**AC servo motor, 180 mm flange, 3 kW**

**Who needs it and why**
- Builders of machine tools, for feed axes. They already design around this flange size and a separate 380 V drive.

**Ratings**
- 3 kW: 19.1 Nm at 1,500 rpm, continuous
- 48 Nm peak; 1,700 rpm top speed
- Drive limits: 7.5 A continuous, 19 A peak
- Position error under 2 µm on a 10 mm lead screw, counting steps included

**Must fit**
- Face mounting (IM B5): four M12 cap screws on a 200 mm circle, put in from the motor side; pilot 114.3 h7
- Shaft 35 h6, tip 79 mm from the mounting face, 10 × 8 mm key, M12 end thread
- YD32 four-pin power socket and YD28 fifteen-pin feedback socket, both facing up
- Feedback: incremental with commutation signals, RS-422, 5 V

**Limits**
- At most 190 mm behind the mounting face and 140 mm above the shaft axis, unplugged
- At most 20 kg

**Loads and life**
- 1,470 N across the shaft, halfway along its projection; 490 N pushing it inwards
- 20,000 h at 1,500 rpm under these loads

**Environment**
- Coolant splash; air from -20 to 40 °C; no fan
- IP65, except at the shaft exit and at an unplugged socket
- Insulation class F

**Later versions**
- No brake now. A braked version will need a place for its connector.
- Some customers will want a shaft seal fitted.

**Making**
- 6,000 a year, in an electric-motor factory
- Dedicated tooling is acceptable. The existing coil winders have a needle 2.9 mm wide, and final assembly is manual.

---

## What the ratings ask of the air gap

The power follows from the torque: 19.1 Nm × 157 rad/s = 3.0 kW. The 180 mm frame limits the diameter, so length has to supply the rest. I take a stator 168 mm outside, with a 102 mm bore and a 66 mm stack. The shear stress in the gap is 19.1 / (2 × π/4 × 0.102² × 0.066) = 17.7 kPa, which is reasonable without a fan. Peak torque takes 44.5 kPa, for short times only.

## Short coil ends

A distributed winding has coils that cross several teeth. I would allow 30 mm for its ends on each side of the stack. Coils wound round single teeth stand out 14.7 mm. The motor is 171 mm long behind its face, so the distributed winding would bring it to about 202 mm, over the 190 mm limit.

I choose twelve teeth and ten poles. Cogging then repeats every 6°, and two magnet rows set 3° apart largely cancel it. The slot opening and the lane between coils are both 3.5 mm, so the 2.9 mm needle passes with 0.3 mm a side.

Each coil has 116 turns of 0.9 mm wire, and each phase has two parallel paths of two coils. With an estimated 1.22 mWb a pole when warm, the line voltage at 1,000 rpm is √3 × 4.44 × 83.3 Hz × 232 × 0.933 × 0.00122 = 169 V. That gives √3 × 169 / 104.7 = 2.8 Nm/A, so rated torque needs at least 6.8 A and peak torque 17.1 A. With saturation and losses I expect 7.1 A and 19 A. The peak has no current to spare.

The tooth insulators are moulded in PPS-GF40, usually rated for 200 °C or more. PBT is cheaper and less brittle, but at 140 °C at most it would fall 15 °C short of class F. Ordinary crimp splices state no class, so the two at the star points are bought with insulation rated for 155 °C.

## Magnets on the surface

At 1,700 rpm a 27 g magnet pulls outwards with 0.027 × 0.0475 × 178² = 41 N, over some 870 mm² of epoxy: 0.05 MPa, where epoxy holds several MPa. Surface magnets therefore hold easily, and buried ones would bring leakage for no gain. An aramid band 0.25 mm thick guards against a failed bond and leaves 0.75 mm of air. The 0.5 mm sheets of both cores are M400-50A electrical steel, stamped.

## A case that lets the mounting screws in

A full square housing would block the M12 heads. I use a 176 mm barrel with eight ridges, 41.5 to 55 mm off the centre lines. An 18 mm cap head then clears the barrel by 3 mm and the ridge flank by 6.7 mm.

A die-cast barrel loses. At 1.2° of draft over 89 mm its wall would vary by 1.9 mm, and porous metal would have to carry the hoop tension of the stator fit. An extrusion in 6063-T6 has a constant section and is sawn to length. The flange, rear shield and encoder cover have ribs, pockets or bosses, so they are die-cast in A380; 6,000 a year supports the dies. Aluminium also keeps the mass down. The case is about 2.4 kg; in iron it would be 6.4 kg.

## Holding the stator hot and cold

The stack is 168.25 mm and the bore 168 mm. At 150 °C the bore grows by about 0.51 mm and drops over the stack. With the stack held to ±0.06 and the bore to H7, the interference is 0.15 to 0.31 mm.

- **Hot:** at a uniform 85 °C the loosest fit loses 0.13 mm and keeps 0.02. That is 0.4 MPa on 34,800 mm², which at a friction of 0.15 holds about 170 Nm against 48.
- **Cold:** at -20 °C the tightest fit reaches 0.39 mm, or 0.39/168 × 70,000 = 162 MPa. The alloy's yield starts near 170 MPa. The ridges stretch less, so the 4 mm wall between them carries more than this average.

Both ends are close, so these two diameters have stated limits. The fit also swells the barrel's end seats, which get their last cut after shrinking.

## Bearings and shaft

The bearing centres are 19 and 115 mm behind the face. The side load acts 39.5 mm in front of it, so the front bearing carries 1,470 × 154.5/96 = 2,366 N and the rear one 896 N. A 6208 with about 30.7 kN rating lasts (30.7/2.366)³ = 2,180 million turns, or 24,000 h. The 490 N push is 0.21 of that side load, just under the 0.22 or so where it starts to shorten the life. A 6207 at about 25.5 kN would give 14,000 h and fail.

The front bearing locates the shaft, so heat moves the rear end and not the coupling. An inward push goes through the circlip and the bearing to a screwed retainer; an outward pull goes to the flange's shoulder. The rear 6206 slides against a wave spring.

The shaft is 42CrMo4, turned from heat-treated bar and ground. Its highest nominal bending stress is at the 37.5 mm circlip groove: 32 × 1,470 × 49.5 / (π × 37.5³) = 14 MPa. Five times that for the notch is 70 MPa, against a fatigue strength of some 400 MPa. The interfaces and bearings set its diameters, not its strength. Its shoulder stands 4.5 mm in front of the mounting face, clear of the 4 mm pilot, so a wide coupling hub can seat there.

## Keeping coolant out

Flange and shield are centred on spigots, each with a 1.5 mm O-ring in a gland 1.15 mm deep, a squeeze of 23%. The case screws lie outside these rings, so they open no leak path. Flat NBR gaskets seal the cover and both sockets. The power socket's gasket is one piece with its dust cap. The flange has a 65 mm seat, 10 mm wide, for an optional lip seal. It is empty here, and only the front bearing's own seals close the shaft exit.

## Feedback and leads

I buy a 2,500-line optical encoder with ten-pole commutation tracks. It sits on a 9 mm taper behind the rear bearing, and a spring plate stops it from turning. One arc minute on a 10 mm screw is 0.46 µm, and one of 10,000 counts is 1 µm.

The power leads are 1.5 mm², or 5 A/mm² at 7.5 A. They make a slack turn in a hollow pedestal, so the socket can be lifted for soldering. Earth has its own screw inside the shield. The encoder harness has 70 mm of slack and stays in the rear cover, away from the winding. A blank pad beside the pedestal is kept for the brake connector.

## Assembly and service

1. Stack, weld, insulate, wind and varnish the stator. Shrink the housing over it and finish the spigots.
2. Press the rotor packs and balance plates onto the shaft. Bond the magnets, wind the band, magnetise, balance, and press on the rear bearing.
3. Fit the front bearing and its retainer in the flange, press in the rotor, and fit the circlip.
4. Guide the stator over the rotor on a fixture, because the magnets pull hard. Close the shield.
5. Fit the power socket and encoder, set the encoder's zero, plug in the harness and close the cover.

Four M4 screws give access to the encoder.

## Check against the brief

- **19.1 Nm at 1,500 rpm within 7.5 A:** to be tested; estimate 7.1 A. Copper loss is about 130 W.
- **48 Nm within 19 A:** to be tested; no margin. If it falls short, the stack must grow into the 19 mm of length left.
- **1,700 rpm on 380 V:** met without load; the cold motor gives back about 306 V. Peak torque at 1,500 rpm needs an estimated 350 V; the drive's lowest output voltage has to be asked of the buyer.
- **Position error:** met, about 1.5 µm of the 2 µm allowed.
- **Mounting, shaft and connector interfaces:** met as drawn: 13.5 mm holes on 200 mm, pilot 114.3 h7, shaft 35 h6 out to 79 mm, 10 × 8 mm key, M12 thread, both sockets facing up, RS-422 at 5 V.
- **Length and height:** met, 171 mm of 190 and 126 mm of 140.
- **Mass:** met at the declared 17.2 kg, under 20 kg.
- **Shaft loads and 20,000 h:** met for bearing fatigue, 24,000 h; grease life is to be tested.
- **IP65 with the stated exceptions:** to be tested.
- **-20 to 40 °C:** to be tested. The cold housing is near yield, and above about 95 °C throughout the loosest stator fit lets go. Before release the wall stress and housing temperature must be worked out; if the stress is too high, the housing needs a stronger alloy, and if the temperature is, a tighter fit as well.
- **Class F:** to be tested. Against the 155 °C of class F, wire and slot paper are rated for 180 °C, the PPS tooth insulators for about 200 °C and the star splices for 155 °C, with nothing to spare. Before release the complete winding must be tested, with its varnish, sleeves and ties.
- **Brake connector and shaft seal:** met, with a pad 26 mm wide and the 65 mm seat.
- **6,000 a year, manual assembly, 2.9 mm needle:** met for the needle, with 0.3 mm a side. The yearly number isn't shown until assembly times are worked out.

Two more weak spots stay open. There is no temperature sensor in the winding: the drive's overload trip must be shown to protect it, or a sensor added. The encoder is good to 115 °C and sits in a closed cover behind a warm motor; its temperature at full load in 40 °C air is still to be calculated.

design.py (build123d, millimetres) builds the pieces and their assembly, and ends with product, the parts list, where each made piece names the folder of its shop programs. Its other words: bodies: what moves as one, the first standing still; joins: how the copies of a body hold; joints: a tree, each at 0 in the pose drawn; flexible: thin and springy; cables: drawn only; order: each copy with the way it comes from, and how far; show: about six seconds of the product at work; stands: false if it is held, hung or bolted down; mounted: what a wall, door or bench holds; part_of: the larger machine; in_place: wound, tied or threaded where it sits; yearly: how many are made in a year; spec: the ratings, loads, sizes and flows of such a product; drives: what moves each axis; tolerances: datums, sizes and fits that matter, by piece. Part 1 of 2:

FILE: design.py
"""180 mm flange AC servo motor: 3 kW, 19.1 Nm at 1500 rpm, 380 V, ten poles, twelve teeth, no brake."""
from functools import cache
from math import atan2, cos, degrees, hypot, radians, sin, tan

from build123d import *

# Round pieces lie along their own z, which points to the rear; their x points to the far side and their y up.

# ---- Castings
STOCK = 0.5  # left on faces that are machined
DRAFT = 1.2  # outside walls
CORE_DRAFT = 2.5  # pockets, ribs and bosses
CAST_R = 1.5

# ---- Mounting face: 180 frame, IM B5
FRAME = 180
FRAME_CLIP_D, FRAME_CLIP_R = 230, 8
MOUNT_PCD, MOUNT_D = 200, 13.5  # for M12
PILOT_D, PILOT_H, PILOT_PLAY, PILOT_CHAMFER = 114.3, 4, 0.02, 1  # 114.3 h7
PILOT_CUT = 0.5  # the pilot is turned only this far into the recess
PLATE_T, FLANGE_T = 16.5, 20
RECESS_D, RECESS_DEPTH = 155, 3.5
RING_BORE, HUB_D, HUB_H = 104, 73, 3
RIBS, RIB_W, RIB_H, POCKET_DEPTH = 6, 6, 2, 4
SEAL_D, SEAL_Z, THROAT_D = 65, 7, 55  # seat for a 10 wide lip seal, left empty
SLOT_W, SLOT_DEPTH, SLOT_EDGE_R = 17, 12, 1
LUG_BLEND = 2.2
WEB_Z, GUTTER_R, GUTTER_Z = 8, 80.5, 4
BACK_RIBS, BACK_RIB_W, LEDGE_Z = 8, 4, 14.5
CORING_WALL, CORING_FLOOR, BOLT_SEAT_D, BOLT_RIB_W = 2.8, 3.5, 19, 10  # pockets in the back of the plate

# ---- Housing
BARREL_D, HOUSING_L = 176, 89
RIDGE_IN, RIDGE_OUT, RIDGE_SLOPE, RIDGE_R = 41.5, 55, 15, 2.5
TIE_X, TIE_Y, TIE_D, TIE_CLEAR, TIE_DEPTH = 48.5, 80.5, 8, 9, 20
TIE_DRILL, TIE_DRILLED, TIE_SINK = 6.8, 24, 9
TIE_FREE_D, TIE_FREE_L = 8.4, 5  # the rear threads begin so deep, which gives the screws 10 of length to stretch
DOWEL, DOWEL_D, DOWEL_L, DOWEL_OUT = (83.5, -47.5), 4, 10, 4  # in a ridge that has no screw, 6.5 under its crest
DOWEL_CORE_D, DOWEL_CORE_L = 3.7, 14  # cored lead in the flange's lug
DOWEL_DRILL, DOWEL_TIGHT, DOWEL_LOOSE = 3.8, 3.97, 4.2  # reamed tight in the housing, drilled loose in flange and shield
STATOR_PIN_R, STATOR_PIN_L, STATOR_PIN_IN, LOBE_D = 80.5, 30, 10, 8.5  # in a rib of the extrusion's bore, at the bottom
EXTRUDED_BORE, FRONT_SPIGOT, REAR_SPIGOT, LEAD_IN = 164, 171, 169, 0.6
SPIGOT_L, SPIGOT_WALL, SPIGOT_PLAY = 5, 4.5, 0.08  # the rear one ends 2.5 behind the stator
CORD, GLAND_DEPTH, GLAND_W, GLAND_Z = 1.5, 1.15, 2, 1
SHIELD_Z = FLANGE_T + HOUSING_L

# ---- Stator
STATOR_D, STATOR_BORE = 168, 102
# The housing outgrows the stack as it warms, so the fit has its limits under "tolerances"
SHRINK_FIT = 0.25
SWELL = 0.08  # a side: the shrink fit opens the seat of the rear spigot by so much, and it is bored that much under
# Stacks are built to height, the stator's within 0.5 and each half of the rotor's within 0.25, with as many sheets as that takes; drawn without their coat
SHEET, SHEETS, STACK_Z = 0.5, 132, 35.5
STACK_L = SHEET * SHEETS
TEETH, TOOTH_W, SHOE_X, YOKE_X, SLOT_OPENING, SLOT_R = 12, 13, 53, 72.5, 3.5, 0.5
WELD_GROOVES, WELD_GROOVE_R, PIN_NOTCH_W = 6, 2, 4.4
LINER_T, LINER_R, LINER_OUT = 0.25, 0.6, 2.5  # covers the shoes to their tips, and stands out at both ends for creepage
WEDGE_T, WEDGE_LAP = 0.5, 4  # laps so far over the liner on each shoe
SADDLE_T, SADDLE_R, SADDLE_PLAY, CHEEK_T = 4, 1.5, 0.1, 1.4
PEG_X, PEG_D, PEG_L, PEG_HOLE = 73.5, 2.5, 3, 2.8
INNER_CHEEK, OUTER_CHEEK = (23, 10), (36, 15)  # width, height
COIL_GAP = SLOT_OPENING  # between neighbours in a slot: the way for the winding needle, which is 2.9 wide

# ---- Rotor
POLES, CORE_D, CORE_BORE, CORE_FIT, SKEW = 10, 90, 42, 0.06, 3
NIB_W, NIB_H, TAB_W, TAB_H = 1.5, 1, 8, 3
STACKING_HOLES, STACKING_D, STACKING_PCD = 5, 6, 64  # for the pins of the welding fixture
CORE_GROOVE_R = 1  # one beside each stacking hole, for the seams that make each half a pack
MAGNET_T, MAGNET_EDGE, MAGNET_ARC, GLUE = 5, 1.8, 33.5, 0.05
BAND_T = 0.25
BALANCE_D, BALANCE_T, BALANCE_FIT = 98, 2.5, 0.06

# ---- Shaft: end 35 h6 with a DIN 6885 keyway and a DIN 332 M12 centre
SHAFT_D, SHAFT_PLAY, SHAFT_OUT, TIP_CHAMFER, NECK_D = 35, 0.01, 79, 2, 38
SHOULDER_OUT = PILOT_H + 0.5  # a pulley or coupling of any size seats here, clear of pilot and hub
END_THREAD, END_THREAD_L, END_DRILL, END_DRILL_L, END_SINK = 12, 25, 10.2, 32, 18
KEY_W, KEY_H, KEY_L, KEYWAY_L, KEYWAY_DEPTH = 10, 8, 63, 70, 5
COLLAR_D, REAR_COLLAR_D, TAIL_D, TAIL_Z = 48, 36, 20, 128
CONE_D, CONE_L, CONE_TAPER, CONE_SINK = 9, 10, 1 / 10, 5  # for a 48 mm servo encoder: 9 mm taper 1:10 with an M4 centre screw
BEARING_FIT, RELIEF_W, RELIEF_DEPTH = 0.01, 1.6, 0.2  # k5
FRONT_BEARING, FRONT_BEARING_Z = (40, 80, 18), 10  # 6208-2RS
REAR_BEARING, REAR_BEARING_Z = (30, 62, 16), 107  # 6206-2RS
CLIP_GROOVE_D, CLIP_GROOVE_W, CLIP_T, CLIP_D = 37.5, 1.85, 1.75, 45  # DIN 471 for a 40 shaft
RETAINER_D, RETAINER_BORE, RETAINER_T, RETAINER_PCD, RETAINER_BOSS = 98, 70, 2, 88, 6.5
RETAINER_NIP = 0.15  # the outer ring stands this far out of its boss, so that the screws spring the retainer onto it with 1700 N
RETAINER_FREE_L = 2  # the threads begin so deep, which gives the screws 4 of length to stretch
WAVE_D, WAVE_W, WAVE_T, WAVES, WAVE_ROOM, WAVE_PRELOAD = 61, 4.5, 0.6, 4, 2.4, 0.3  # for a 62 bearing
RETAINER_Z = FRONT_BEARING_Z + FRONT_BEARING[2]
BOSS_Z = RETAINER_Z - RETAINER_NIP

# ---- Rear shield; z from its seam with the housing
SHIELD_T, SHIELD_PARTING, DRUM_D, DRUM_L, DRUM_WALL = 5, 2.5, 168, 18, 4
FIN_PITCH, FINS_IN_GROUP, FIN_START = 360 / 64, 12, 45
FIN_W, FIN_FOOT, FIN_R, FIN_LEAN, FIN_DRAFT = 3.6, 7.4, 87.8, 3, 2.5
FIN_IN, FIN_H = 58, 2.5  # on the drum's back
PEDESTAL_X, PEDESTAL_W, PEDESTAL_L, PEDESTAL_TOP = 29, 42, 41, 101
PEDESTAL_FOOT, PEDESTAL_WALL = 54, 3.5
PAD_X, PAD_W, PAD_L, PAD_TOP = -23, 26, 24, 90  # blank seat for the brake socket of the braked version
PAD_FOOT = 62
BLOCK_R = 1.5
BOSS_WALL, LAND_Z, TAIL_HOLE = 5, 20, 22
COVER_PILOT_H, COVER_PILOT_WALL, COVER_PLAY = 4, 3, 0.9
POST_PCD, POST_D, POST_Z = 55, 7, 28  # for the encoder's spring plate
GUSSET_END, INNER_BOSS_Z, INNER_BOSS_D = 56, 5, 8
EARTH_R, EARTH_ANGLE = 46, 12

# ---- Encoder cover; z from the feet of its ears
COVER_D, COVER_L, COVER_WALL = 70, 42, 3
EAR_PCD, EAR_D, EAR_T, EAR_ANGLE = 88, 11, 6, 55
EAR_KEY = 10  # one ear stands so many degrees out of step, so that the cover goes on one way only
TOWER_X, TOWER_W, TOWER_TOP = -12, 34, 42
TOWER_CHANNEL, TOWER_ROOF, FEEDBACK_HOLE = 21, 3, 19.5
GASKET_T, GASKET_SET = 1, 0.8  # free and squeezed
RIM_MARGIN, RIM_CORNER, RIM_FOOT = 2, 6, 11  # the rim is milled back by GASKET_SET
COVER_Z = SHIELD_Z + LAND_Z

# ---- Sockets: flange, flange thickness, screw square, shell, bore, height, rear body
POWER = dict(flange=40, t=3, screws=32, shell=38.5, bore=33, h=22, rear=27)  # YD32 pattern
FEEDBACK = dict(flange=33, t=2.5, screws=26, shell=27, bore=23.5, h=18, rear=19)  # YD28 pattern
POWER_Z = PEDESTAL_L / 2 + STOCK
FEEDBACK_Z = 25  # a plug's ring of 38 passes pad and pedestal with 2 to spare
SOCKET_REAR_L, SOCKET_FLOOR, CUP_L = 6, 5, 5
POWER_PIN_D, POWER_PIN_PITCH, FEEDBACK_PIN_D, FEEDBACK_PIN_PITCH = 3.5, 11, 1.2, 4
LOCK_WASHER, EARTH_WASHER = (5.6, 3.1, 1), (7, 4.1, 1.2)  # DIN 7980, drawn flat and closed

# ---- Dust cap; z from the pedestal's top
CAP_D, CAP_T, CAP_DISH, CAP_PLUG_L, CAP_WALL, CAP_GRIP = 41, 2, 0.6, 4, 1.5, 0.3
CAP_TAB_W, CAP_TAB_END, STRAP_W, STRAP_REACH, CAP_BLEND = 8, 29, 9, 30, 4
CAP_GASKET_T, CAP_GASKET_SET = 1.5, 1.25

# ---- Encoder: a bought optical unit with its own bearings; z from the underside of its spring plate
ENCODER_D, ENCODER_L, ENCODER_NECK_D, ENCODER_NECK, ENCODER_WAIST = 48, 21, 30, 5, 2
ENCODER_HUB_D, ENCODER_HUB_OUT, ENCODER_HUB_END, ENCODER_ACCESS = 14, 6, 14, 10
FLEXURE_T, FLEXURE_SLOT_R, FLEXURE_SLOT_W, FLEXURE_ARC = 0.3, 19, 3, 130
HEADER_Y, HEADER_Z = -15, 10
HEADER, PLUG, PLUG_GRIP, HEADER_PITCH, HEADER_FLOOR = (18, 5, 6.5), (16.4, 3.8, 7), 0.06, 2, 2  # 16 ways
ENCODER_Z = SHIELD_Z + POST_Z
CONE_Z = ENCODER_Z - ENCODER_HUB_OUT
SHAFT_END = CONE_Z + CONE_L

# Thread, clearance holes (ISO 273), tap drill, tapped depth, drilled depth
M3 = dict(d=3, pitch=0.5, clear=3.4, close=3.2, drill=2.5, tapped=7, drilled=8.5)
M4 = dict(d=4, pitch=0.7, clear=4.5, drill=3.3, tapped=7.5, drilled=9)

FLIP = Rot(X=180)
STANDING, HANGING = (Align.CENTER, Align.CENTER, Align.MIN), (Align.CENTER, Align.CENTER, Align.MAX)


def polar(r, angle):
    return r * cos(radians(angle)), r * sin(radians(angle))


def ring(d, count, start=0):
    return [polar(d / 2, start + 360 * k / count) for k in range(count)]


def square(side, x=0, y=0):
    return [(x + i * side / 2, y + j * side / 2) for i, j in ((1, 1), (-1, 1), (-1, -1), (1, -1))]


def slope(length, angle=CORE_DRAFT):
    return length * tan(radians(angle))


TIES = [(-TIE_X, TIE_Y), (-TIE_Y, -TIE_X), (TIE_X, -TIE_Y), (TIE_Y, TIE_X)]
MOUNTS = ring(MOUNT_PCD, 4, 45)
RETAINER_SCREWS = ring(RETAINER_PCD, 4, 45)
EAR_ANGLES = [EAR_ANGLE + 90 * k - EAR_KEY * (k == 3) for k in range(4)]
EARS = [polar(EAR_PCD / 2, angle) for angle in EAR_ANGLES]
POSTS = ring(POST_PCD, 2)
EARTH = polar(EARTH_R, EARTH_ANGLE)
STATOR_PIN = (0, -STATOR_PIN_R)
POWER_PINS = square(POWER_PIN_PITCH)
FEEDBACK_PINS = [((k - (n - 1) / 2) * FEEDBACK_PIN_PITCH, (row - 1.5) * FEEDBACK_PIN_PITCH) for row, n in enumerate((3, 4, 4, 4)) for k in range(n)]
HEADER_PINS = [((k // 2 - 3.5) * HEADER_PITCH, HEADER_Y + (0.5 - k % 2) * HEADER_PITCH) for k in range(16)]


def section(corners, plane=Plane.XZ):
    """A sketch through corners (u, v) or (u, v, radius); on XZ it is the half section of a round piece."""
    with BuildSketch() as sketch:
        with BuildLine():
            Polyline([c[:2] for c in corners], close=True)
        make_face()
        for u, v, radius in (c for c in corners if len(c) > 2):
            fillet(sketch.vertices().sort_by_distance((u, v, 0))[0], radius)
    return plane * sketch.sketch


def hole(d, depth, drill=None, drilled=None):
    """A blind hole from z = 0 down, with the drill's point; a tapped one goes on at the drill's size."""
    drill, drilled = drill or d, drilled or depth
    step = [(drill / 2, -depth), (drill / 2, -drilled)] if drill < d else []
    with BuildPart() as tool:
        revolve(section([(0, 0), (d / 2, 0), (d / 2, -depth), *step, (0, -drilled - 0.3 * drill)]), Axis.Z)
    return tool.part


def tapped(size):
    return hole(size["d"], size["tapped"], size["drill"], size["drilled"])


def pocket(sketch, depth, radius=CAST_R, draft=CORE_DRAFT):
    """A drafted body from a sketch, along its normal, with the far edges rounded."""
    with BuildPart() as tool:
        extrude(sketch, depth, taper=draft)
        fillet(tool.faces().sort_by(Axis((0, 0, 0), sketch.face().normal_at()))[-1].edges(), radius)
    return tool.part


def facing_front(z):
    return Plane((0, 0, z), x_dir=(1, 0, 0), z_dir=(0, 0, -1))


def facing_up(x, y, z):
    return Plane((x, y, z), x_dir=(1, 0, 0), z_dir=(0, 1, 0))


@cache
def case_outline():
    """The barrel with its eight ridges, shared by housing, flange lugs and shield plate."""
    top, foot = FRAME / 2, FRAME / 3
    with BuildSketch() as sketch:
        Circle(BARREL_D / 2)
        for side in (1, -1):
            ridge = [(RIDGE_IN - slope(top - foot, RIDGE_SLOPE), foot), (RIDGE_OUT, foot), (RIDGE_OUT, top), (RIDGE_IN, top)]
            with PolarLocations(0, 4):
                Polygon(*[(side * x, y) for x, y in ridge][::side], align=None)
        fillet([v for v in sketch.vertices() if min(abs(v.X), abs(v.Y)) > 1], RIDGE_R)
    return sketch.sketch


def spigot_profile(bore):
    """Radius and distance from the seam along a spigot with its O-ring groove, from the tip to the seam."""
    r, groove = (bore - SPIGOT_PLAY) / 2, bore / 2 - GLAND_DEPTH
    return [(r - LEAD_IN, SPIGOT_L), (r, SPIGOT_L - LEAD_IN), (r, GLAND_Z + GLAND_W), (groove, GLAND_Z + GLAND_W), (groove, GLAND_Z), (r, GLAND_Z), (r, 0)]


# ---------------------------------------------------------------- front flange
FLANGE_ROOM_R = FRONT_SPIGOT / 2 - STOCK
FLANGE_BOSS_R = FRONT_BEARING[1] / 2 + BOSS_WALL
SPIGOT_FLOOR = FLANGE_T - SPIGOT_L - 0.3
RING_RELIEF_R, RING_RELIEF = 35.5, 0.8  # the shoulder touches the outer ring only


def plate_outline(inset=0):
    with BuildSketch() as sketch:
        Rectangle(FRAME - 2 * inset, FRAME - 2 * inset)
        Circle(FRAME_CLIP_D / 2 - inset, mode=Mode.INTERSECT)
        fillet(sketch.vertices(), FRAME_CLIP_R - inset)
    return sketch.sketch


def corner_coring():
    """Pockets that keep the walls of one corner even, beside the ridges and round the bolt's seat"""
    with BuildSketch() as sketch:
        add(plate_outline(CORING_WALL))
        Rectangle(FRAME, FRAME, align=(Align.MIN, Align.MIN), mode=Mode.INTERSECT)
        add(offset(case_outline(), 0.4, mode=Mode.PRIVATE), mode=Mode.SUBTRACT)
        with Locations((TIE_Y + SLOT_W, TIE_X)):
            SlotCenterToCenter(2 * SLOT_W, SLOT_W + 2 * CORING_WALL, mode=Mode.SUBTRACT)
        with Locations(MOUNTS[0]):
            Circle(BOLT_SEAT_D / 2, mode=Mode.SUBTRACT)
        Rectangle(FRAME_CLIP_D, BOLT_RIB_W, rotation=45, mode=Mode.SUBTRACT)
    with BuildSketch() as rounded:
        for face in sketch.faces():
            add(offset(offset(face, -1.5, kind=Kind.INTERSECTION, mode=Mode.PRIVATE), 1.5, mode=Mode.PRIVATE))
    return rounded.faces()


def lug_coring(edge, start):
    """The pocket under a ridge that has no screw, from start across the ridge, and out to a wall short of edge"""
    with BuildSketch() as sketch:
        with Locations((RIDGE_OUT - 2.5, 0)):
            Rectangle(RIDGE_OUT - 2.5 - start, edge - CORING_WALL, align=(Align.MAX, Align.MIN))
        Circle(BARREL_D / 2 + 0.4, mode=Mode.SUBTRACT)
        fillet(sketch.vertices(), 1.7)
    return sketch.face()


def back_rooms():
    """Two neighbouring rooms between the ribs behind the web"""
    with BuildSketch() as sketch:
        Circle(FLANGE_ROOM_R - 0.3)
        Circle(FLANGE_BOSS_R, mode=Mode.SUBTRACT)
        with PolarLocations(FLANGE_ROOM_R, BACK_RIBS, 180 / BACK_RIBS):
            Rectangle(FLANGE_ROOM_R, BACK_RIB_W - 1, mode=Mode.SUBTRACT)
        with Locations(RETAINER_SCREWS):
            Circle(RETAINER_BOSS / 2 + 0.6, mode=Mode.SUBTRACT)
        with Locations(TIES):
            Circle(SLOT_W / 2 + CORING_WALL, mode=Mode.SUBTRACT)
        fillet(sketch.vertices(), 2.2)
    return [face for face in sketch.faces() if face.center().X > 1 and face.center().Y > -1]


def downward(face, z):
    """The face at height z, looking to the front."""
    return Pos(Z=z) * (face if face.normal_at().Z < 0 else -face)


def flange_lugs():
    """The ridges' feet on the back of the plate, blended into it."""
    with BuildPart() as lugs:
        with Locations((0, 0, PLATE_T - 1)):
            Cylinder(FRAME_CLIP_D / 2, 1, align=STANDING)
        extrude(Plane.XY.offset(PLATE_T) * case_outline(), FLANGE_T - PLATE_T + STOCK, taper=DRAFT)
        fillet(lugs.faces().filter_by(Plane.XY).sort_by(Axis.Z)[1].inner_wires()[0].edges(), LUG_BLEND)
        extrude(Plane.XY.offset(PLATE_T) * plate_outline(0.3), FLANGE_T, taper=DRAFT, mode=Mode.INTERSECT)
        extrude(Plane.XY.offset(PLATE_T) * case_outline(), FLANGE_T - PLATE_T + STOCK, taper=DRAFT)
    return lugs.part


def flange_casting():
    pilot, back, bearing = PILOT_D / 2 + STOCK, FLANGE_T + STOCK, FRONT_BEARING[1] / 2 - STOCK
    with BuildSketch() as sector:
        Circle(RING_BORE / 2 - 0.3)
        Circle(HUB_D / 2 + 0.3, mode=Mode.SUBTRACT)
        with PolarLocations(RING_BORE / 2, RIBS, 90):
            Rectangle(RING_BORE / 2, RIB_W, mode=Mode.SUBTRACT)
        fillet(sector.vertices(), 2)
    with BuildSketch() as slot:
        with Locations((-TIE_X, TIE_Y + SLOT_W)):
            SlotCenterToCenter(2 * SLOT_W, SLOT_W + 0.5, rotation=90)
    web = Cone(GUTTER_R + 0.4, GUTTER_R - 0.6, FLANGE_T, align=STANDING, mode=Mode.PRIVATE)
    rooms = [pocket(downward(face, LEDGE_Z), LEDGE_Z - GUTTER_Z, 1) - web + pocket(downward(face, LEDGE_Z), LEDGE_Z - WEB_Z) for face in back_rooms()]
    mouths = [(lug_coring(FRAME / 2, RIDGE_IN + 1.5), back), (lug_coring(DOWEL[0] - DOWEL_LOOSE / 2, RIDGE_IN - 3), back), *[(face, PLATE_T + LUG_BLEND) for face in corner_coring()]]
    lug_pocket, short_pocket, *corings = [pocket(downward(face, z), z - CORING_FLOOR, 0.6, 2) for face, z in mouths]
    with BuildPart() as flange:
        extrude(facing_front(PLATE_T) * plate_outline(), PLATE_T + STOCK, taper=DRAFT)
        # Slots for the heads of the case screws, rounded where they break through the edge
        with PolarLocations(0, 4):
            add(pocket(Plane.XY.offset(-1) * slot.sketch, SLOT_DEPTH + 1, 1.2, 2), mode=Mode.SUBTRACT)
        rims = [e for e in flange.edges(Select.LAST) if all(max(abs(v.X), abs(v.Y)) > FRAME / 2 - 0.5 for v in e.vertices()) and 0 < e.center().Z < SLOT_DEPTH + 0.1]
        fillet(rims, SLOT_EDGE_R)
        add(flange_lugs())
        # Ring recess, pilot ring and hub
        revolve(section([(0, -1), (RECESS_D / 2 + 0.1, -1), (RECESS_D / 2 - 0.2, RECESS_DEPTH, CAST_R), (0, RECESS_DEPTH)]), Axis.Z, mode=Mode.SUBTRACT)
        revolve(section([(0, -HUB_H), (HUB_D / 2 - 0.1, -HUB_H), (HUB_D / 2, -RIB_H), (RING_BORE / 2, -RIB_H), (RING_BORE / 2 + 0.1, -PILOT_H), (pilot, -PILOT_H),
                         (pilot + 0.2, RECESS_DEPTH, CAST_R), (pilot + 3, RECESS_DEPTH), (pilot + 3, WEB_Z), (0, WEB_Z)]), Axis.Z)
        with PolarLocations(0, RIBS):
            add(pocket(Plane.XY.offset(-RIB_H) * sector.faces()[0], RIB_H + POCKET_DEPTH), mode=Mode.SUBTRACT)
        # Room for the coil ends round the bearing boss, with ribs, a gutter, and bosses for the retainer
        revolve(section([(0, LEDGE_Z), (FLANGE_ROOM_R - 0.2, LEDGE_Z), (FLANGE_ROOM_R + 0.1, back), (0, back)]), Axis.Z, mode=Mode.SUBTRACT)
        with Locations((0, 0, LEDGE_Z)):
            Cone(FLANGE_BOSS_R - 0.2, FLANGE_BOSS_R - 0.8, RETAINER_Z + STOCK - LEDGE_Z, align=STANDING)
            with Locations(RETAINER_SCREWS):
                Cone(RETAINER_BOSS / 2 + 0.5, RETAINER_BOSS / 2, RETAINER_Z + STOCK - LEDGE_Z, align=STANDING)
        with PolarLocations(0, 4):
            add(rooms + corings, mode=Mode.SUBTRACT)
        # The lugs without a screw are hollow; in the fourth the pocket stops short of the dowel
        with PolarLocations(0, 3, angular_range=270):
            add(lug_pocket, mode=Mode.SUBTRACT)
        add(short_pocket, rotation=(0, 0, 270), mode=Mode.SUBTRACT)
        with Locations((*DOWEL, back)):
            Cone(DOWEL_CORE_D / 2 - slope(DOWEL_CORE_L), DOWEL_CORE_D / 2, DOWEL_CORE_L, align=HANGING, mode=Mode.SUBTRACT)
        # Cored seal seat, throat, bearing pocket and mounting holes
        revolve(section([(0, -PILOT_H), (SEAL_D / 2 - STOCK, -PILOT_H), (SEAL_D / 2 - STOCK - 0.4, SEAL_Z - STOCK, 1), (THROAT_D / 2 - STOCK, SEAL_Z - STOCK), (THROAT_D / 2 - STOCK - 0.2, FRONT_BEARING_Z + STOCK),
                         (bearing - 0.6, FRONT_BEARING_Z + STOCK, 1), (bearing, RETAINER_Z + 1), (0, RETAINER_Z + 1)]), Axis.Z, mode=Mode.SUBTRACT)
        with Locations([(x, y, -1) for x, y in MOUNTS]):
            Cone(MOUNT_D / 2 - 0.3, MOUNT_D / 2 - 0.9, PLATE_T + 1, align=STANDING, mode=Mode.SUBTRACT)
    return flange.part


def make_front_flange():
    """Die-cast and painted black; face, pilot and seats are bare, turned metal."""
    out, pilot, seat = FRAME_CLIP_D, (PILOT_D - PILOT_PLAY) / 2, FRONT_BEARING[1] / 2
    back = RETAINER_Z + 2
    with BuildPart() as flange:
        add(flange_casting())
        # Mounting face and pilot
        revolve(section([(pilot - PILOT_CHAMFER - 1, -PILOT_H - 1), (pilot, PILOT_CHAMFER - PILOT_H), (pilot, PILOT_CUT, 0.4), (pilot + 4, PILOT_CUT), (pilot + 4, 0), (out, 0), (out, -PILOT_H - 1)]), Axis.Z, mode=Mode.SUBTRACT)
        # Seal seat, throat and bearing seat
        revolve(section([(0, -PILOT_H), (SEAL_D / 2 + 1, -HUB_H - 0.5), (SEAL_D / 2, 0.5 - HUB_H), (SEAL_D / 2, SEAL_Z, 0.4), (THROAT_D / 2, SEAL_Z), (THROAT_D / 2, FRONT_BEARING_Z - RING_RELIEF),
                         (RING_RELIEF_R, FRONT_BEARING_Z - RING_RELIEF, 0.4), (RING_RELIEF_R, FRONT_BEARING_Z), (seat, FRONT_BEARING_Z, 0.4), (seat, BOSS_Z - LEAD_IN), (seat + LEAD_IN, BOSS_Z),
                         (FLANGE_BOSS_R + 10, BOSS_Z), (FLANGE_BOSS_R + 10, back), (0, back)]), Axis.Z, mode=Mode.SUBTRACT)
        # Seat for the housing's spigot, and the faces of the lugs
        spigot = FRONT_SPIGOT / 2
        revolve(section([(spigot - 2, back), (spigot - 2, SPIGOT_FLOOR), (spigot, SPIGOT_FLOOR, 0.4), (spigot, FLANGE_T - 1.5 * LEAD_IN), (spigot + LEAD_IN, FLANGE_T), (out, FLANGE_T), (out, back)]), Axis.Z, mode=Mode.SUBTRACT)
        with Locations(MOUNTS):
            Hole(MOUNT_D / 2)
        with Locations([(x, y, FLANGE_T) for x, y in TIES]):
            Hole(TIE_CLEAR / 2, FLANGE_T - SLOT_DEPTH + 1)
        with Locations([(x, y, BOSS_Z) for x, y in RETAINER_SCREWS]):
            add(hole(M3["clear"], RETAINER_FREE_L), mode=Mode.SUBTRACT)
        with Locations([(x, y, BOSS_Z - RETAINER_FREE_L) for x, y in RETAINER_SCREWS]):
            add(tapped(M3), mode=Mode.SUBTRACT)
        with Locations((*DOWEL, FLANGE_T)):
            add(hole(DOWEL_LOOSE, DOWEL_OUT + 0.5), mode=Mode.SUBTRACT)
    return flange.part


# ---------------------------------------------------------------- housing
SHOULDER_Z = STACK_Z - FLANGE_T
DOWEL_DEPTH = DOWEL_L - DOWEL_OUT + 0.5


def extruded_bore():
    """With the rib that holds the stator's pin"""
    with BuildSketch() as sketch:
        Circle(EXTRUDED_BORE / 2)
        with Locations((0, -STATOR_PIN_R - LOBE_D / 2)):
            SlotCenterToCenter(LOBE_D, LOBE_D, rotation=90, mode=Mode.SUBTRACT)
        fillet([v for v in sketch.vertices() if v.Y < -STATOR_PIN_R - 0.5], 1)
    return sketch.sketch


def stator_seat(stock=0):
    """Radius and z from the stator's shoulder, past its lead-in, through the seat of the rear spigot."""
    seat, spigot, floor = STATOR_D / 2, REAR_SPIGOT / 2 - stock, HOUSING_L - SPIGOT_L - 0.5
    return [(seat, SHOULDER_Z), (seat, floor - 1.5), (spigot, floor), (spigot, HOUSING_L - 1.5 * LEAD_IN), (spigot + LEAD_IN, HOUSING_L)]


def make_housing():
    # The shrink fit swells the barrel, so both spigots get their last cut on a mandrel in the stator's bore; they are drawn and gauged as that cut leaves them, and it has no program here
    with BuildPart() as housing:
        extrude(case_outline(), HOUSING_L)
        revolve(section([(0, -SPIGOT_L), *[(r, -z) for r, z in spigot_profile(FRONT_SPIGOT)], (0, 0)]), Axis.Z)
        extrude(extruded_bore(), HOUSING_L, both=True, mode=Mode.SUBTRACT)
        revolve(section([(0, SHOULDER_Z), *stator_seat(), (0, HOUSING_L)]), Axis.Z, mode=Mode.SUBTRACT)
        with Locations([end for x, y in TIES for end in (Pos(x, y, HOUSING_L - TIE_FREE_L), Pos(x, y) * FLIP)]):
            add(hole(TIE_D, TIE_DEPTH, TIE_DRILL, TIE_DRILLED), mode=Mode.SUBTRACT)
        with Locations([(x, y, HOUSING_L) for x, y in TIES]):
            add(hole(TIE_FREE_D, TIE_FREE_L), mode=Mode.SUBTRACT)
        with Locations([end for x, y in TIES for end in (Pos(x, y, HOUSING_L), Pos(x, y) * FLIP)]):
            Cone(TIE_D / 2, TIE_SINK / 2, (TIE_SINK - TIE_D) / 2, align=HANGING, mode=Mode.SUBTRACT)
        with Locations(Pos(*DOWEL, HOUSING_L), Pos(*DOWEL) * FLIP):
            add(hole(DOWEL_TIGHT, DOWEL_DEPTH, DOWEL_DRILL, DOWEL_DEPTH + 0.7), mode=Mode.SUBTRACT)
        with Locations(STATOR_PIN):
            Hole(DOWEL_TIGHT / 2, SHOULDER_Z)
    return housing.part


# ---------------------------------------------------------------- rear shield
SHIELD_ROOM_R = REAR_SPIGOT / 2 - SPIGOT_WALL
SHIELD_FLOOR = DRUM_L - DRUM_WALL
POCKET_MOUTH = REAR_BEARING_Z - SHIELD_Z
POCKET_FLOOR = POCKET_MOUTH + REAR_BEARING[2] + WAVE_ROOM
ROOM_WALL = [(SHIELD_ROOM_R + 0.1, -SPIGOT_L - 1), (SHIELD_ROOM_R - 0.8, SHIELD_FLOOR)]
COVER_PILOT_R = COVER_D / 2 - COVER_WALL - COVER_PLAY / 2


def cover_ears():
    root = COVER_D / 2 - COVER_WALL
    with BuildSketch() as sketch:
        with Locations([Rot(Z=angle) for angle in EAR_ANGLES]):
            SlotCenterPoint(((root + EAR_PCD / 2) / 2, 0), (EAR_PCD / 2, 0), EAR_D)
    return sketch.sketch


def cover_outline(top=TOWER_TOP):
    with BuildSketch() as sketch:
        Circle(COVER_D / 2)
        with Locations((TOWER_X, 0)):
            Rectangle(TOWER_W, top, align=(Align.CENTER, Align.MIN))
        fillet([v for v in sketch.vertices() if v.Y > 1], 2.5)
    return sketch.sketch


def cover_foot():
    return cover_outline() + cover_ears()


def cover_room():
    with BuildSketch() as sketch:
        Circle(COVER_D / 2 - COVER_WALL)
        with Locations((TOWER_X, 0)):
            Rectangle(TOWER_CHANNEL, TOWER_TOP - TOWER_ROOF, align=(Align.CENTER, Align.MIN))
        fillet([v for v in sketch.vertices() if v.Y > 1], 2.5)
    return sketch.sketch


def fin_flute(z):
    """Section of a fin on the drum: a round crest, and hollow flanks that blend into the drum."""
    rise = z - SHIELD_T + 1
    crest, half, foot = FIN_R - slope(rise, FIN_LEAN + FIN_DRAFT), FIN_W / 2 - slope(rise, FIN_DRAFT), FIN_FOOT / 2 - slope(rise, FIN_DRAFT)
    root, flank = DRUM_D / 2 - slope(rise, FIN_LEAN) - 0.2, polar(half, 60)
    with BuildSketch() as sketch:
        with BuildLine():
            top = ThreePointArc((crest - half + flank[0], -flank[1]), (crest, 0), (crest - half + flank[0], flank[1]))
            left = TangentArc(top @ 1, (root, foot), tangent=top % 1)
            right = TangentArc(top @ 0, (root, -foot), tangent=-(top % 0))
            Polyline(left @ 1, (root - 1, foot), (root - 1, -foot), right @ 1)
        make_face()
    return Plane.XY.offset(z) * sketch.sketch


def shield_fins():
    """Three groups of fins and a single one between the case screws, along the drum and round its edge; none where pedestal and pad stand."""
    inside, top = DRUM_D / 2 - DRUM_WALL / 2, DRUM_L + FIN_H
    with BuildPart() as fin:
        with BuildSketch(Plane((FIN_R - 0.4, 0, SHIELD_T - 1)).rotated((0, -FIN_LEAN, 0))):
            SlotOverall(FIN_R / 2, FIN_W - 0.2, align=(Align.MAX, Align.CENTER))
        extrude(amount=DRUM_L, taper=FIN_DRAFT)
        revolve(section([(inside, 0), (FIN_R + 1, 0), (FIN_R + 1, DRUM_L - 2), (inside - 4, top), (FIN_IN + FIN_H, top), (FIN_IN - 1, DRUM_L - 1), (inside, DRUM_L - 1)]), Axis.Z, mode=Mode.INTERSECT)
        loft([fin_flute(SHIELD_T - 1), fin_flute(DRUM_L - 0.8)], ruled=True)
    angles = [FIN_START + 90 * group + FIN_PITCH * k for group in range(4) for k in range(FINS_IN_GROUP)]
    return [Rot(Z=a) * fin.part for a in angles if not FIN_START < a < FIN_START + 90]


def shield_block(x, width, foot, top, length):
    """A drafted block on the shield's rim, from just behind the seam."""
    with BuildSketch(Plane.XY.offset(SHIELD_PARTING)) as face:
        with Locations((x, foot)):
            RectangleRounded(width, top - foot, BLOCK_R + 1, align=(Align.CENTER, Align.MIN))
    with BuildPart() as block:
        extrude(face.sketch, length - SHIELD_PARTING, taper=1)
        extrude(face.sketch, STOCK - SHIELD_PARTING)
        ends = block.faces().sort_by(Axis.Z)
        fillet(ends[0].edges() + ends[-1].edges(), BLOCK_R)
    return block.part


def pedestal_room():
    """The way for the leads, from the power socket's seat down to the windings"""
    top = PEDESTAL_TOP + 3
    with BuildSketch(Plane((PEDESTAL_X, top, POWER_Z), x_dir=(1, 0, 0), z_dir=(0, -1, 0))) as mouth:
        Rectangle(PEDESTAL_L - 2 * PEDESTAL_WALL - 1, PEDESTAL_L - 2 * PEDESTAL_WALL - 1)
        with Locations(square(POWER["screws"])):
            Rectangle(INNER_BOSS_D - 1, INNER_BOSS_D - 1, mode=Mode.SUBTRACT)
        fillet(mouth.vertices(), 1.9)
    return pocket(mouth.sketch, top - PEDESTAL_FOOT - PEDESTAL_WALL - 0.5, 0.8, DRAFT)


def shield_casting():
    """The shield as cast, before its fins."""
    drum, tip, boss, seat = DRUM_D / 2, -SPIGOT_L - STOCK, REAR_BEARING[1] / 2 + BOSS_WALL, REAR_BEARING[1] / 2 - STOCK
    land = LAND_Z + STOCK
    with BuildSketch(Plane.XY.offset(SHIELD_FLOOR - 1)) as pad_room:
        with Locations((PAD_X, PAD_FOOT + PEDESTAL_WALL)):
            Rectangle(PAD_W - 2 * PEDESTAL_WALL, PAD_W, align=(Align.CENTER, Align.MIN))
        Circle(SHIELD_ROOM_R - 1.2, mode=Mode.INTERSECT)
        fillet(pad_room.vertices(), 2)
    with BuildSketch() as pad_hollow:
        with Locations((PAD_X - PAD_W / 2 + PEDESTAL_WALL, PAD_TOP - PEDESTAL_WALL + 0.5)):
            Rectangle(PAD_W - 2 * PEDESTAL_WALL - 2, PAD_W, align=(Align.MIN, Align.MAX))
        Circle(drum - 2, mode=Mode.SUBTRACT)
        fillet(pad_hollow.vertices(), 1.6)
    with BuildPart() as gusset:
        for z, end, width in ((SHIELD_FLOOR + 1, GUSSET_END, BACK_RIB_W), (1, boss + 1, BACK_RIB_W - 1)):
            with BuildSketch(Plane.XY.offset(z)):
                Polygon((boss - 2, -width / 2), (end, -width / 2), (end, width / 2), (boss - 2, width / 2), align=None)
        loft(ruled=True)
    with BuildPart() as shield:
        extrude(Plane.XY.offset(-STOCK) * case_outline(), SHIELD_T + STOCK)
        # Spigot and drum
        revolve(section([(0, tip), (REAR_SPIGOT / 2 + STOCK, tip), (REAR_SPIGOT / 2 + STOCK + 0.2, 0), (drum + 0.2, SHIELD_T), (drum - 0.5, DRUM_L, CAST_R), (0, DRUM_L)]), Axis.Z)
        add(shield_block(PEDESTAL_X, PEDESTAL_W, PEDESTAL_FOOT, PEDESTAL_TOP + STOCK + slope(PEDESTAL_L, 1), PEDESTAL_L + STOCK))
        add(shield_block(PAD_X, PAD_W, PAD_FOOT, PAD_TOP, PAD_L))
        # Land, pilot and posts under the cover
        extrude(Plane.XY.offset(DRUM_L) * cover_foot(), land - DRUM_L)
        revolve(section([(COVER_PILOT_R - COVER_PILOT_WALL - 0.2, land), (COVER_PILOT_R - COVER_PILOT_WALL, LAND_Z + COVER_PILOT_H), (COVER_PILOT_R + STOCK, LAND_Z + COVER_PILOT_H), (COVER_PILOT_R + STOCK + 0.2, land)]), Axis.Z)
        with Locations([(x, y, land) for x, y in POSTS]):
            Cone(POST_D / 2 + 0.4, POST_D / 2, POST_Z - LAND_Z, align=STANDING)
        # Room for the coil ends round the bearing boss, with gussets and screw bosses
        revolve(section([(0, ROOM_WALL[0][1]), ROOM_WALL[0], (*ROOM_WALL[1], 2), (boss + 0.4, SHIELD_FLOOR, 2), (boss - 0.4, POCKET_MOUTH - STOCK), (0, POCKET_MOUTH - STOCK)]), Axis.Z, mode=Mode.SUBTRACT)
        with PolarLocations(0, 8, EAR_ANGLE + 22.5):
            add(gusset.part)
        with BuildSketch(facing_front(SHIELD_FLOOR + 1)):
            with Locations([(x, -y) for x, y in [*EARS, EARTH]]):
                Circle(INNER_BOSS_D / 2 + 0.3)
        extrude(amount=SHIELD_FLOOR + 1 - INNER_BOSS_Z, taper=CORE_DRAFT)
        revolve(section([(0, tip), (seat, tip), (seat - 0.7, POCKET_FLOOR - STOCK, 1), (TAIL_HOLE / 2 - STOCK, POCKET_FLOOR - STOCK), (TAIL_HOLE / 2 - STOCK - 0.3, land), (0, land)]), Axis.Z, mode=Mode.SUBTRACT)
        add(pocket(pad_room.sketch, PAD_L - PEDESTAL_WALL - SHIELD_FLOOR + 1, 0.8), mode=Mode.SUBTRACT)
        add(pocket(downward(pad_hollow.face(), PAD_L), PAD_L - SHIELD_T, 0.6, 2), mode=Mode.SUBTRACT)
        add(pedestal_room(), mode=Mode.SUBTRACT)
    return shield.part


def make_rear_shield():
    out, seat, front = FRAME_CLIP_D, REAR_BEARING[1] / 2, -SPIGOT_L - 2
    with BuildPart() as shield:
        add(shield_casting())
        # Spigot and seam face
        revolve(section([(SHIELD_ROOM_R - 2, front), (SHIELD_ROOM_R - 2, -SPIGOT_L), *[(r, -z) for r, z in spigot_profile(REAR_SPIGOT)], (out, 0), (out, front)]), Axis.Z, mode=Mode.SUBTRACT)
        # Bearing pocket and the hole for the shaft's tail
        revolve(section([(0, front), (seat + 8, front), (seat + 8, POCKET_MOUTH), (seat + LEAD_IN, POCKET_MOUTH), (seat, POCKET_MOUTH + LEAD_IN), (seat, POCKET_FLOOR, 0.4), (TAIL_HOLE / 2, POCKET_FLOOR),
                         (TAIL_HOLE / 2, LAND_Z + 1), (0, LAND_Z + 1)]), Axis.Z, mode=Mode.SUBTRACT)
        # Land and pilot for the cover, tops of the posts
        with BuildSketch(Plane.XY.offset(LAND_Z)):
            add(cover_foot())
            Circle(COVER_PILOT_R, mode=Mode.SUBTRACT)
        extrude(amount=COVER_PILOT_H + 1, mode=Mode.SUBTRACT)
        with Locations([(x, y, POST_Z + 1) for x, y in POSTS]):
            Cylinder(POST_D, 2, mode=Mode.SUBTRACT)
        with Locations([(x, y, POST_Z) for x, y in POSTS]):
            add(tapped(M3), mode=Mode.SUBTRACT)
        with Locations([(x, y, LAND_Z) for x, y in EARS]):
            add(tapped(M4), mode=Mode.SUBTRACT)
        # Earth point
        with Locations(Pos(*EARTH, INNER_BOSS_Z) * FLIP):
            add(tapped(M4), mode=Mode.SUBTRACT)
        # Seat of the power socket
        with Locations(facing_up(PEDESTAL_X, PEDESTAL_TOP, POWER_Z)):
            Box(2 * PEDESTAL_W, 2 * PEDESTAL_L, 5, align=STANDING, mode=Mode.SUBTRACT)
            with Locations(square(POWER["screws"])):
                add(tapped(M3), mode=Mode.SUBTRACT)
        with Locations(TIES):
            Hole(TIE_CLEAR / 2, SHIELD_T + 1)
        with Locations(DOWEL):
            Hole(DOWEL_LOOSE / 2, SHIELD_T + 1)
        add(shield_fins())
    return shield.part


# ---------------------------------------------------------------- encoder cover
TOWER_CAST_TOP = TOWER_TOP + STOCK + slope(COVER_L, DRAFT)
RIM_TOP = TOWER_TOP + 2 * RIM_MARGIN


def cover_casting():
    with BuildPart() as cover:
        add(pocket(Plane.XY.offset(-STOCK) * cover_outline(TOWER_CAST_TOP), COVER_L + STOCK, CAST_R, DRAFT))
        with BuildSketch(Plane.XY.offset(-STOCK)):
            add(cover_ears())
        extrude(amount=EAR_T + STOCK, taper=CORE_DRAFT)
        add(pocket(Plane.XY.offset(-STOCK) * cover_room(), COVER_L - COVER_WALL + STOCK, 0.8, 1.6), mode=Mode.SUBTRACT)
    return cover.part


def make_encoder_cover():
    with BuildPart() as cover:
        add(cover_casting())
        split(bisect_by=Plane.XY)
        # The ears go metal to metal; the rim stands back and squeezes the gasket by a fifth
        with BuildSketch():
            Circle(COVER_D / 2 + RIM_MARGIN)
            with Locations((TOWER_X, RIM_FOOT)):
                RectangleRounded(TOWER_W + 2 * RIM_MARGIN, RIM_TOP - RIM_FOOT, RIM_CORNER, align=(Align.CENTER, Align.MIN))
        extrude(amount=GASKET_SET, mode=Mode.SUBTRACT)
        with Locations(EARS):
            Hole(M4["clear"] / 2, EAR_T + 1)
        # Seat of the feedback socket
        with Locations(facing_up(TOWER_X, TOWER_TOP, FEEDBACK_Z)):
            Box(2 * TOWER_W, 2 * COVER_L, 5, align=STANDING, mode=Mode.SUBTRACT)
            Hole(FEEDBACK_HOLE / 2, TOWER_ROOF + 4)
            with Locations(square(FEEDBACK["screws"])):
                add(tapped(M3), mode=Mode.SUBTRACT)
    return cover.part


def make_cover_gasket():
    """Self-adhesive on the side of the cover"""
    with BuildPart() as gasket:
        with BuildSketch():
            add(cover_outline())
            add(cover_room(), mode=Mode.SUBTRACT)
        extrude(amount=GASKET_T)
    return gasket.part


# ---------------------------------------------------------------- stator
HALF_PITCH = 180 / TEETH


def beside_slot_middle(x, gap):
    """How far from a tooth's centre line a point at x lies, if it keeps gap from the middle of the slot."""
    return slope(x, HALF_PITCH) - gap / cos(radians(HALF_PITCH))


def in_slot(points):
    """Points given beside a tooth, as seen from the next slot, whose middle lies along x."""
    return [polar(hypot(x, y), degrees(atan2(y, x)) - HALF_PITCH) for x, y in points]


def slot_corners():
    """One slot with its opening, its middle along x."""
    inside = STATOR_BORE / 2 - 5
    half = in_slot([(inside, beside_slot_middle(inside, SLOT_OPENING / 2)), (SHOE_X, beside_slot_middle(SHOE_X, SLOT_OPENING / 2)), (SHOE_X, TOOTH_W / 2), (YOKE_X, TOOTH_W / 2)])
    side = [half[0], *[(x, y, SLOT_R) for x, y in half[1:]]]
    return [*side, (YOKE_X / cos(radians(HALF_PITCH)), 0, SLOT_R), *[(c[0], -c[1], *c[2:]) for c in side[::-1]]]


def make_stator_lamination():
    # The strip is bought annealed and with its C5 insulating coat
    with BuildPart() as lamination:
        with BuildSketch():
            Circle((STATOR_D + SHRINK_FIT) / 2)
            Circle(STATOR_BORE / 2, mode=Mode.SUBTRACT)
            with PolarLocations(0, TEETH, HALF_PITCH):
                add(section(slot_corners(), Plane.XY), mode=Mode.SUBTRACT)
            with PolarLocations(STATOR_D / 2, WELD_GROOVES):
                Circle(WELD_GROOVE_R, mode=Mode.SUBTRACT)
            with PolarLocations(PEG_X, TEETH):
                Circle(PEG_HOLE / 2, mode=Mode.SUBTRACT)
            with Locations((0, -STATOR_D / 2)):
                SlotCenterToCenter(STATOR_D - 2 * STATOR_PIN_R + 0.6, PIN_NOTCH_W, rotation=90, mode=Mode.SUBTRACT)
        extrude(amount=SHEET)
    return lamination.part


def liner_corners(inset):
    """The slot's wall, moved into the slot by inset, from one lip to the other; the slot's middle lies along x."""
    lip = SHOE_X + inset
    half = in_slot([(lip, beside_slot_middle(lip, SLOT_OPENING / 2)), (lip, TOOTH_W / 2 + inset), (YOKE_X - inset, TOOTH_W / 2 + inset)])
    return [*half, ((YOKE_X - inset) / cos(radians(HALF_PITCH)), 0), *[(x, -y) for x, y in half[::-1]]]


def make_slot_liner():
    outside, inside = ([path[0], *[(*c, r) for c in path[1:-1]], path[-1]] for path, r in ((liner_corners(0), LINER_R), (liner_corners(LINER_T), LINER_R - LINER_T)))
    with BuildPart() as liner:
        extrude(section(outside + inside[::-1], Plane.XY), STACK_L + 2 * LINER_OUT, dir=(0, 0, 1))
    return liner.part


def make_slot_wedge():
    """A T folded from one strip. Its wings lie between the coils and the liner's lips and shut the slot; its doubled leg parts the two coils."""
    under, over = SHOE_X + LINER_T, SHOE_X + LINER_T + WEDGE_T
    tip = beside_slot_middle(under, SLOT_OPENING / 2) - WEDGE_LAP
    (x0, y0), (x1, y1), (x2, y2) = in_slot([(under, tip), (over, tip), (over, beside_slot_middle(over, WEDGE_T))])
    end = (YOKE_X - LINER_T) / cos(radians(HALF_PITCH)) - 0.2
    side = [(x0, y0), (x1, y1), (x2, y2, 0.3), (end, y2, 0.4)]
    with BuildPart() as wedge:
        extrude(section([(under / cos(radians(HALF_PITCH)), 0), *side, *[(c[0], -c[1], *c[2:]) for c in side[::-1]]], Plane.XY), STACK_L + 2 * LINER_OUT, dir=(0, 0, 1))
    return wedge.part


BOBBIN_W = TOOTH_W + 2 * LINER_T
BOBBIN_IN, BOBBIN_OUT = SHOE_X + LINER_T + WEDGE_T + 0.1, YOKE_X - LINER_T - 0.2
CHEEK_IN, CHEEK_OUT = SHOE_X - SADDLE_PLAY, YOKE_X + SADDLE_PLAY

def make_tooth_insulator():
    """A saddle on the tooth's end, between two liners and two cheeks, with a peg in the stack. z = 0 is the end of the stack."""
    half, start = TOOTH_W / 2 - SADDLE_PLAY, CHEEK_IN - CHEEK_T / 2
    with BuildPart() as insulator:
        saddle = section([(-half, 0), (half, 0), (half - 0.05, SADDLE_T, SADDLE_R), (0.05 - half, SADDLE_T, SADDLE_R)], Plane.YZ.offset(start))
        extrude(saddle, CHEEK_OUT - CHEEK_IN + CHEEK_T, dir=(1, 0, 0))
        with BuildSketch():
            with Locations(((SHOE_X + YOKE_X) / 2, 0)):
                RectangleRounded(YOKE_X - SHOE_X - 2 * CHEEK_T, 2 * (half - 1.8), 1.5)
        extrude(amount=SADDLE_T - 1.8, taper=2, mode=Mode.SUBTRACT)
        for x, (width, height) in ((start, INNER_CHEEK), (CHEEK_OUT + CHEEK_T / 2, OUTER_CHEEK)):
            with BuildSketch():
                with Locations((x, 0)):
                    Rectangle(CHEEK_T, width)
            extrude(amount=height, taper=0.8)
        with Locations((PEG_X, 0)):
            Cone(PEG_D / 2 + 0.3, PEG_D / 2 + 0.2, CHEEK_T, align=STANDING)
        with Locations(Pos(PEG_X, 0) * FLIP):
            Cone(PEG_D / 2, PEG_D / 2 - 0.25, PEG_L, align=STANDING)
        # Notches that take the ties round the links
        for y in (-half - 3, half + 3):
            top = OUTER_CHEEK[1]
            extrude(section([(y - 1.2, top), (y - 1, top - 4, 0.8), (y + 1, top - 4, 0.8), (y + 1.2, top)], Plane.YZ.offset(CHEEK_OUT - 1)), 4, dir=(1, 0, 0), mode=Mode.SUBTRACT)
    return insulator.part


def coil_build(x):
    return beside_slot_middle(x, COIL_GAP / 2) - BOBBIN_W / 2


def make_coil():
    """116 turns of 0.9 mm wire, whose copper takes 37% of the slot; drawn as one body about the middle of the stack"""
    window = STACK_L + 2 * SADDLE_T
    with BuildPart() as coil:
        for x in (BOBBIN_IN, BOBBIN_OUT):
            with BuildSketch(Plane.YZ.offset(x)):
                RectangleRounded(BOBBIN_W + 2 * coil_build(x), window + 2 * coil_build(x), coil_build(x) + SADDLE_R)
        loft(ruled=True)
        with BuildSketch(Plane.YZ):
            RectangleRounded(BOBBIN_W, window, SADDLE_R)
        extrude(amount=STATOR_D / 2, mode=Mode.SUBTRACT)
    return coil.part


# ---------------------------------------------------------------- rotor
SEAT_END = STACK_Z + STACK_L + BALANCE_T + 2  # the rear plate keeps its whole grip on the highest stack
TAB_PLAY = 0.1
BALANCE_BORE = CORE_BORE + CORE_FIT - BALANCE_FIT
KEY_Z, KEY_SINK = KEYWAY_L - SHAFT_OUT - KEY_L / 2, 2.4


def relief(r, start, shoulder):
    """Run-out for the grinding wheel, from a seat to its shoulder."""
    return [(r, start), (r - RELIEF_DEPTH, start), (r - RELIEF_DEPTH, shoulder)]


def cone_r(z):
    """Radius of the encoder's taper."""
    return (CONE_D - CONE_TAPER * (z - CONE_Z)) / 2


def shaft_profile():
    """Radius and z along the shaft, from the tip to the tail."""
    end, front, rear = (SHAFT_D - SHAFT_PLAY) / 2, (FRONT_BEARING[0] + BEARING_FIT) / 2, (REAR_BEARING[0] + BEARING_FIT) / 2
    land, collar, core, step, tail = FRONT_BEARING[0] / 2 - 0.05, COLLAR_D / 2, (CORE_BORE + CORE_FIT) / 2, REAR_COLLAR_D / 2, TAIL_D / 2
    shoulder, groove, stop, last = -SHOULDER_OUT, FRONT_BEARING_Z - CLIP_GROOVE_W, STACK_Z - BALANCE_T, REAR_BEARING_Z + REAR_BEARING[2]
    return [(end - TIP_CHAMFER, -SHAFT_OUT), (end, TIP_CHAMFER - SHAFT_OUT), *relief(end, shoulder - RELIEF_W, shoulder),
            (NECK_D / 2 - 0.5, shoulder), (NECK_D / 2, shoulder + 1.5), (NECK_D / 2, groove - 4), (land, groove - 2.5),
            (land, groove), (CLIP_GROOVE_D / 2, groove), (CLIP_GROOVE_D / 2, FRONT_BEARING_Z), (front, FRONT_BEARING_Z), *relief(front, RETAINER_Z - RELIEF_W, RETAINER_Z),
            (collar - 0.5, RETAINER_Z), (collar, RETAINER_Z + 0.5), (collar, stop - 0.3), (collar - 0.3, stop), (core, stop, 0.4), (core, SEAT_END - 0.8), (core - 0.4, SEAT_END),
            (step, SEAT_END, 0.4), (step, REAR_BEARING_Z - 0.3), (step - 0.3, REAR_BEARING_Z), *relief(rear, REAR_BEARING_Z + RELIEF_W, REAR_BEARING_Z)[::-1],
            (rear, last - 1), (rear - 0.5, last), (tail, last, 0.4), (tail, TAIL_Z - 0.5), (tail - 0.5, TAIL_Z),
            (cone_r(TAIL_Z), TAIL_Z, 0.4), (cone_r(SHAFT_END - 0.5), SHAFT_END - 0.5), (cone_r(SHAFT_END) - 0.5, SHAFT_END)]


def make_shaft():
    sink = (END_SINK - END_THREAD) / 2 / tan(radians(30))
    with BuildPart() as shaft:
        revolve(section([(0, -SHAFT_OUT), *shaft_profile(), (0, SHAFT_END)]), Axis.Z)
        with Locations(facing_front(-SHAFT_OUT)):
            add(hole(END_THREAD, END_THREAD_L, END_DRILL, END_DRILL_L), mode=Mode.SUBTRACT)
            Cone(END_THREAD / 2, END_SINK / 2, sink, align=HANGING, mode=Mode.SUBTRACT)
        with Locations((0, 0, SHAFT_END)):
            add(tapped(M4), mode=Mode.SUBTRACT)
            Cone(M4["d"] / 2, CONE_SINK / 2, (CONE_SINK - M4["d"]) / 2 / tan(radians(30)), align=HANGING, mode=Mode.SUBTRACT)
        # Keyway, open to the tip
        with BuildSketch(Plane.YZ.offset(SHAFT_D / 2 - KEYWAY_DEPTH)):
            with Locations((0, -SHAFT_OUT)):
                SlotOverall(2 * KEYWAY_L, KEY_W, rotation=90)
        extrude(amount=KEY_H, mode=Mode.SUBTRACT)
        with Locations(Plane.YZ.offset(SHAFT_D / 2 - KEYWAY_DEPTH).location * Pos(0, KEY_Z)):
            add(tapped(M3), mode=Mode.SUBTRACT)
        # Groove for the tabs of the rotor laminations
        with BuildSketch(Plane.YZ.offset(CORE_BORE / 2 - TAB_H - TAB_PLAY)):
            with Locations((0, SEAT_END)):
                SlotCenterToCenter(2 * (SEAT_END - STACK_Z), TAB_W + TAB_PLAY, rotation=90)
        extrude(amount=KEY_H, mode=Mode.SUBTRACT)
    return shaft.part


def make_key():
    with BuildPart() as key:
        with BuildSketch():
            SlotOverall(KEY_L, KEY_W)
        extrude(amount=KEY_H)
        chamfer(key.edges().group_by(Axis.Z)[0] + key.edges().group_by(Axis.Z)[-1], 0.4)
        with Locations((0, 0, KEY_H)):
            CounterBoreHole(M3["clear"] / 2, 3, KEY_SINK)
    return key.part


def make_rotor_lamination():
    """The nibs between the magnets stand half the skew off the tab, so the rear pack is turned over"""
    with BuildPart() as lamination:
        with BuildSketch():
            Circle(CORE_D / 2)
            with PolarLocations(CORE_D / 2, POLES, (360 / POLES + SKEW) / 2):
                RectangleRounded(2 * NIB_H, NIB_W, 0.3)
            Circle(CORE_BORE / 2, mode=Mode.SUBTRACT)
            with Locations((CORE_BORE / 2, 0)):
                RectangleRounded(2 * TAB_H, TAB_W, 0.5)
            with PolarLocations(STACKING_PCD / 2, STACKING_HOLES):
                Circle(STACKING_D / 2, mode=Mode.SUBTRACT)
            with PolarLocations(CORE_D / 2, STACKING_HOLES):
                Circle(CORE_GROOVE_R, mode=Mode.SUBTRACT)
        extrude(amount=SHEET)
    return lamination.part


def make_magnet():
    """Crowned, so that the field in the gap is nearly a sine"""
    r, half = CORE_D / 2, MAGNET_ARC / 2
    with BuildPart() as magnet:
        with BuildSketch():
            with BuildLine():
                foot = ThreePointArc(polar(r + GLUE, -half), (r + GLUE, 0), polar(r + GLUE, half))
                crown = ThreePointArc(polar(r + MAGNET_EDGE, -half), (r + MAGNET_T, 0), polar(r + MAGNET_EDGE, half))
                Line(foot @ 0, crown @ 0)
                Line(foot @ 1, crown @ 1)
            make_face()
        extrude(amount=STACK_L / 2 - GLUE, dir=(0, 0, 1))
    return magnet.part


def flat_ring(outside, bore, height):
    with BuildPart() as piece:
        with BuildSketch():
            Circle(outside / 2)
            Circle(bore / 2, mode=Mode.SUBTRACT)
        extrude(amount=height)
    return piece.part


def make_rotor_band():
    return flat_ring(CORE_D + 2 * (MAGNET_T + BAND_T), CORE_D + 2 * MAGNET_T, STACK_L)


def make_balance_plate():
    """Not magnetic; drilled at the rim, as each rotor needs it, to G2.5"""
    with BuildPart() as plate:
        add(flat_ring(BALANCE_D, BALANCE_BORE, BALANCE_T))
        chamfer(plate.edges().filter_by(GeomType.CIRCLE).sort_by(SortBy.RADIUS)[:2].sort_by(Axis.Z)[0], 0.5)
    return plate.part


# ---------------------------------------------------------------- bearings
BALLS, BALL_SHARE, RING_SHARE, SEAL_T = 9, 0.3, 0.15, 1.2  # shares of outside less bore


def make_inner_ring(bore, outside, width):
    """With the balls and their cage."""
    r, top, pitch = bore / 2, bore / 2 + RING_SHARE * (outside - bore), (bore + outside) / 2
    with BuildPart() as inner:
        revolve(section([(r, 0, 1), (top, 0), (top, width), (r, width, 1)]), Axis.Z)
        with Locations((0, 0, width / 2 - 1)):
            add(flat_ring(pitch + 3, pitch - 3, 2))
        with Locations([(x, y, width / 2) for x, y in ring(pitch, BALLS)]):
            Sphere(BALL_SHARE * (outside - bore) / 2)
    return inner.part


def make_outer_ring(bore, outside, width):
    """With its raceway and both seals."""
    r, ring_t = outside / 2, RING_SHARE * (outside - bore)
    with BuildPart() as outer:
        revolve(section([(r - ring_t, 0), (r, 0, 1), (r, width, 1), (r - ring_t, width)]), Axis.Z)
        with Locations((0, 0, 0.5), (0, 0, width - 0.5 - SEAL_T)):
            add(flat_ring(2 * (r - ring_t), bore + 2 * ring_t + 0.1, SEAL_T))
        with Locations((0, 0, width / 2)):
            Torus((bore + outside) / 4, BALL_SHARE * (outside - bore) / 2 + 0.02, mode=Mode.SUBTRACT)
    return outer.part


def make_bearing_retainer():
    with BuildPart() as retainer:
        add(flat_ring(RETAINER_D, RETAINER_BORE, RETAINER_T))
        with Locations(RETAINER_SCREWS):
            Hole(M3["clear"] / 2)
    return retainer.part


def make_circlip():
    lugs = [polar(CLIP_D / 2 + 0.5, a) for a in (-12, 12)]
    with BuildPart() as clip:
        with BuildSketch():
            with Locations((-0.8, 0)):
                Circle(CLIP_D / 2)
            with Locations(lugs):
                Circle(3)
                Circle(1.25, mode=Mode.SUBTRACT)
            Circle(CLIP_GROOVE_D / 2, mode=Mode.SUBTRACT)
            Rectangle(CLIP_D, 3.6, align=(Align.MIN, Align.CENTER), mode=Mode.SUBTRACT)
        extrude(amount=CLIP_T)
    return clip.part
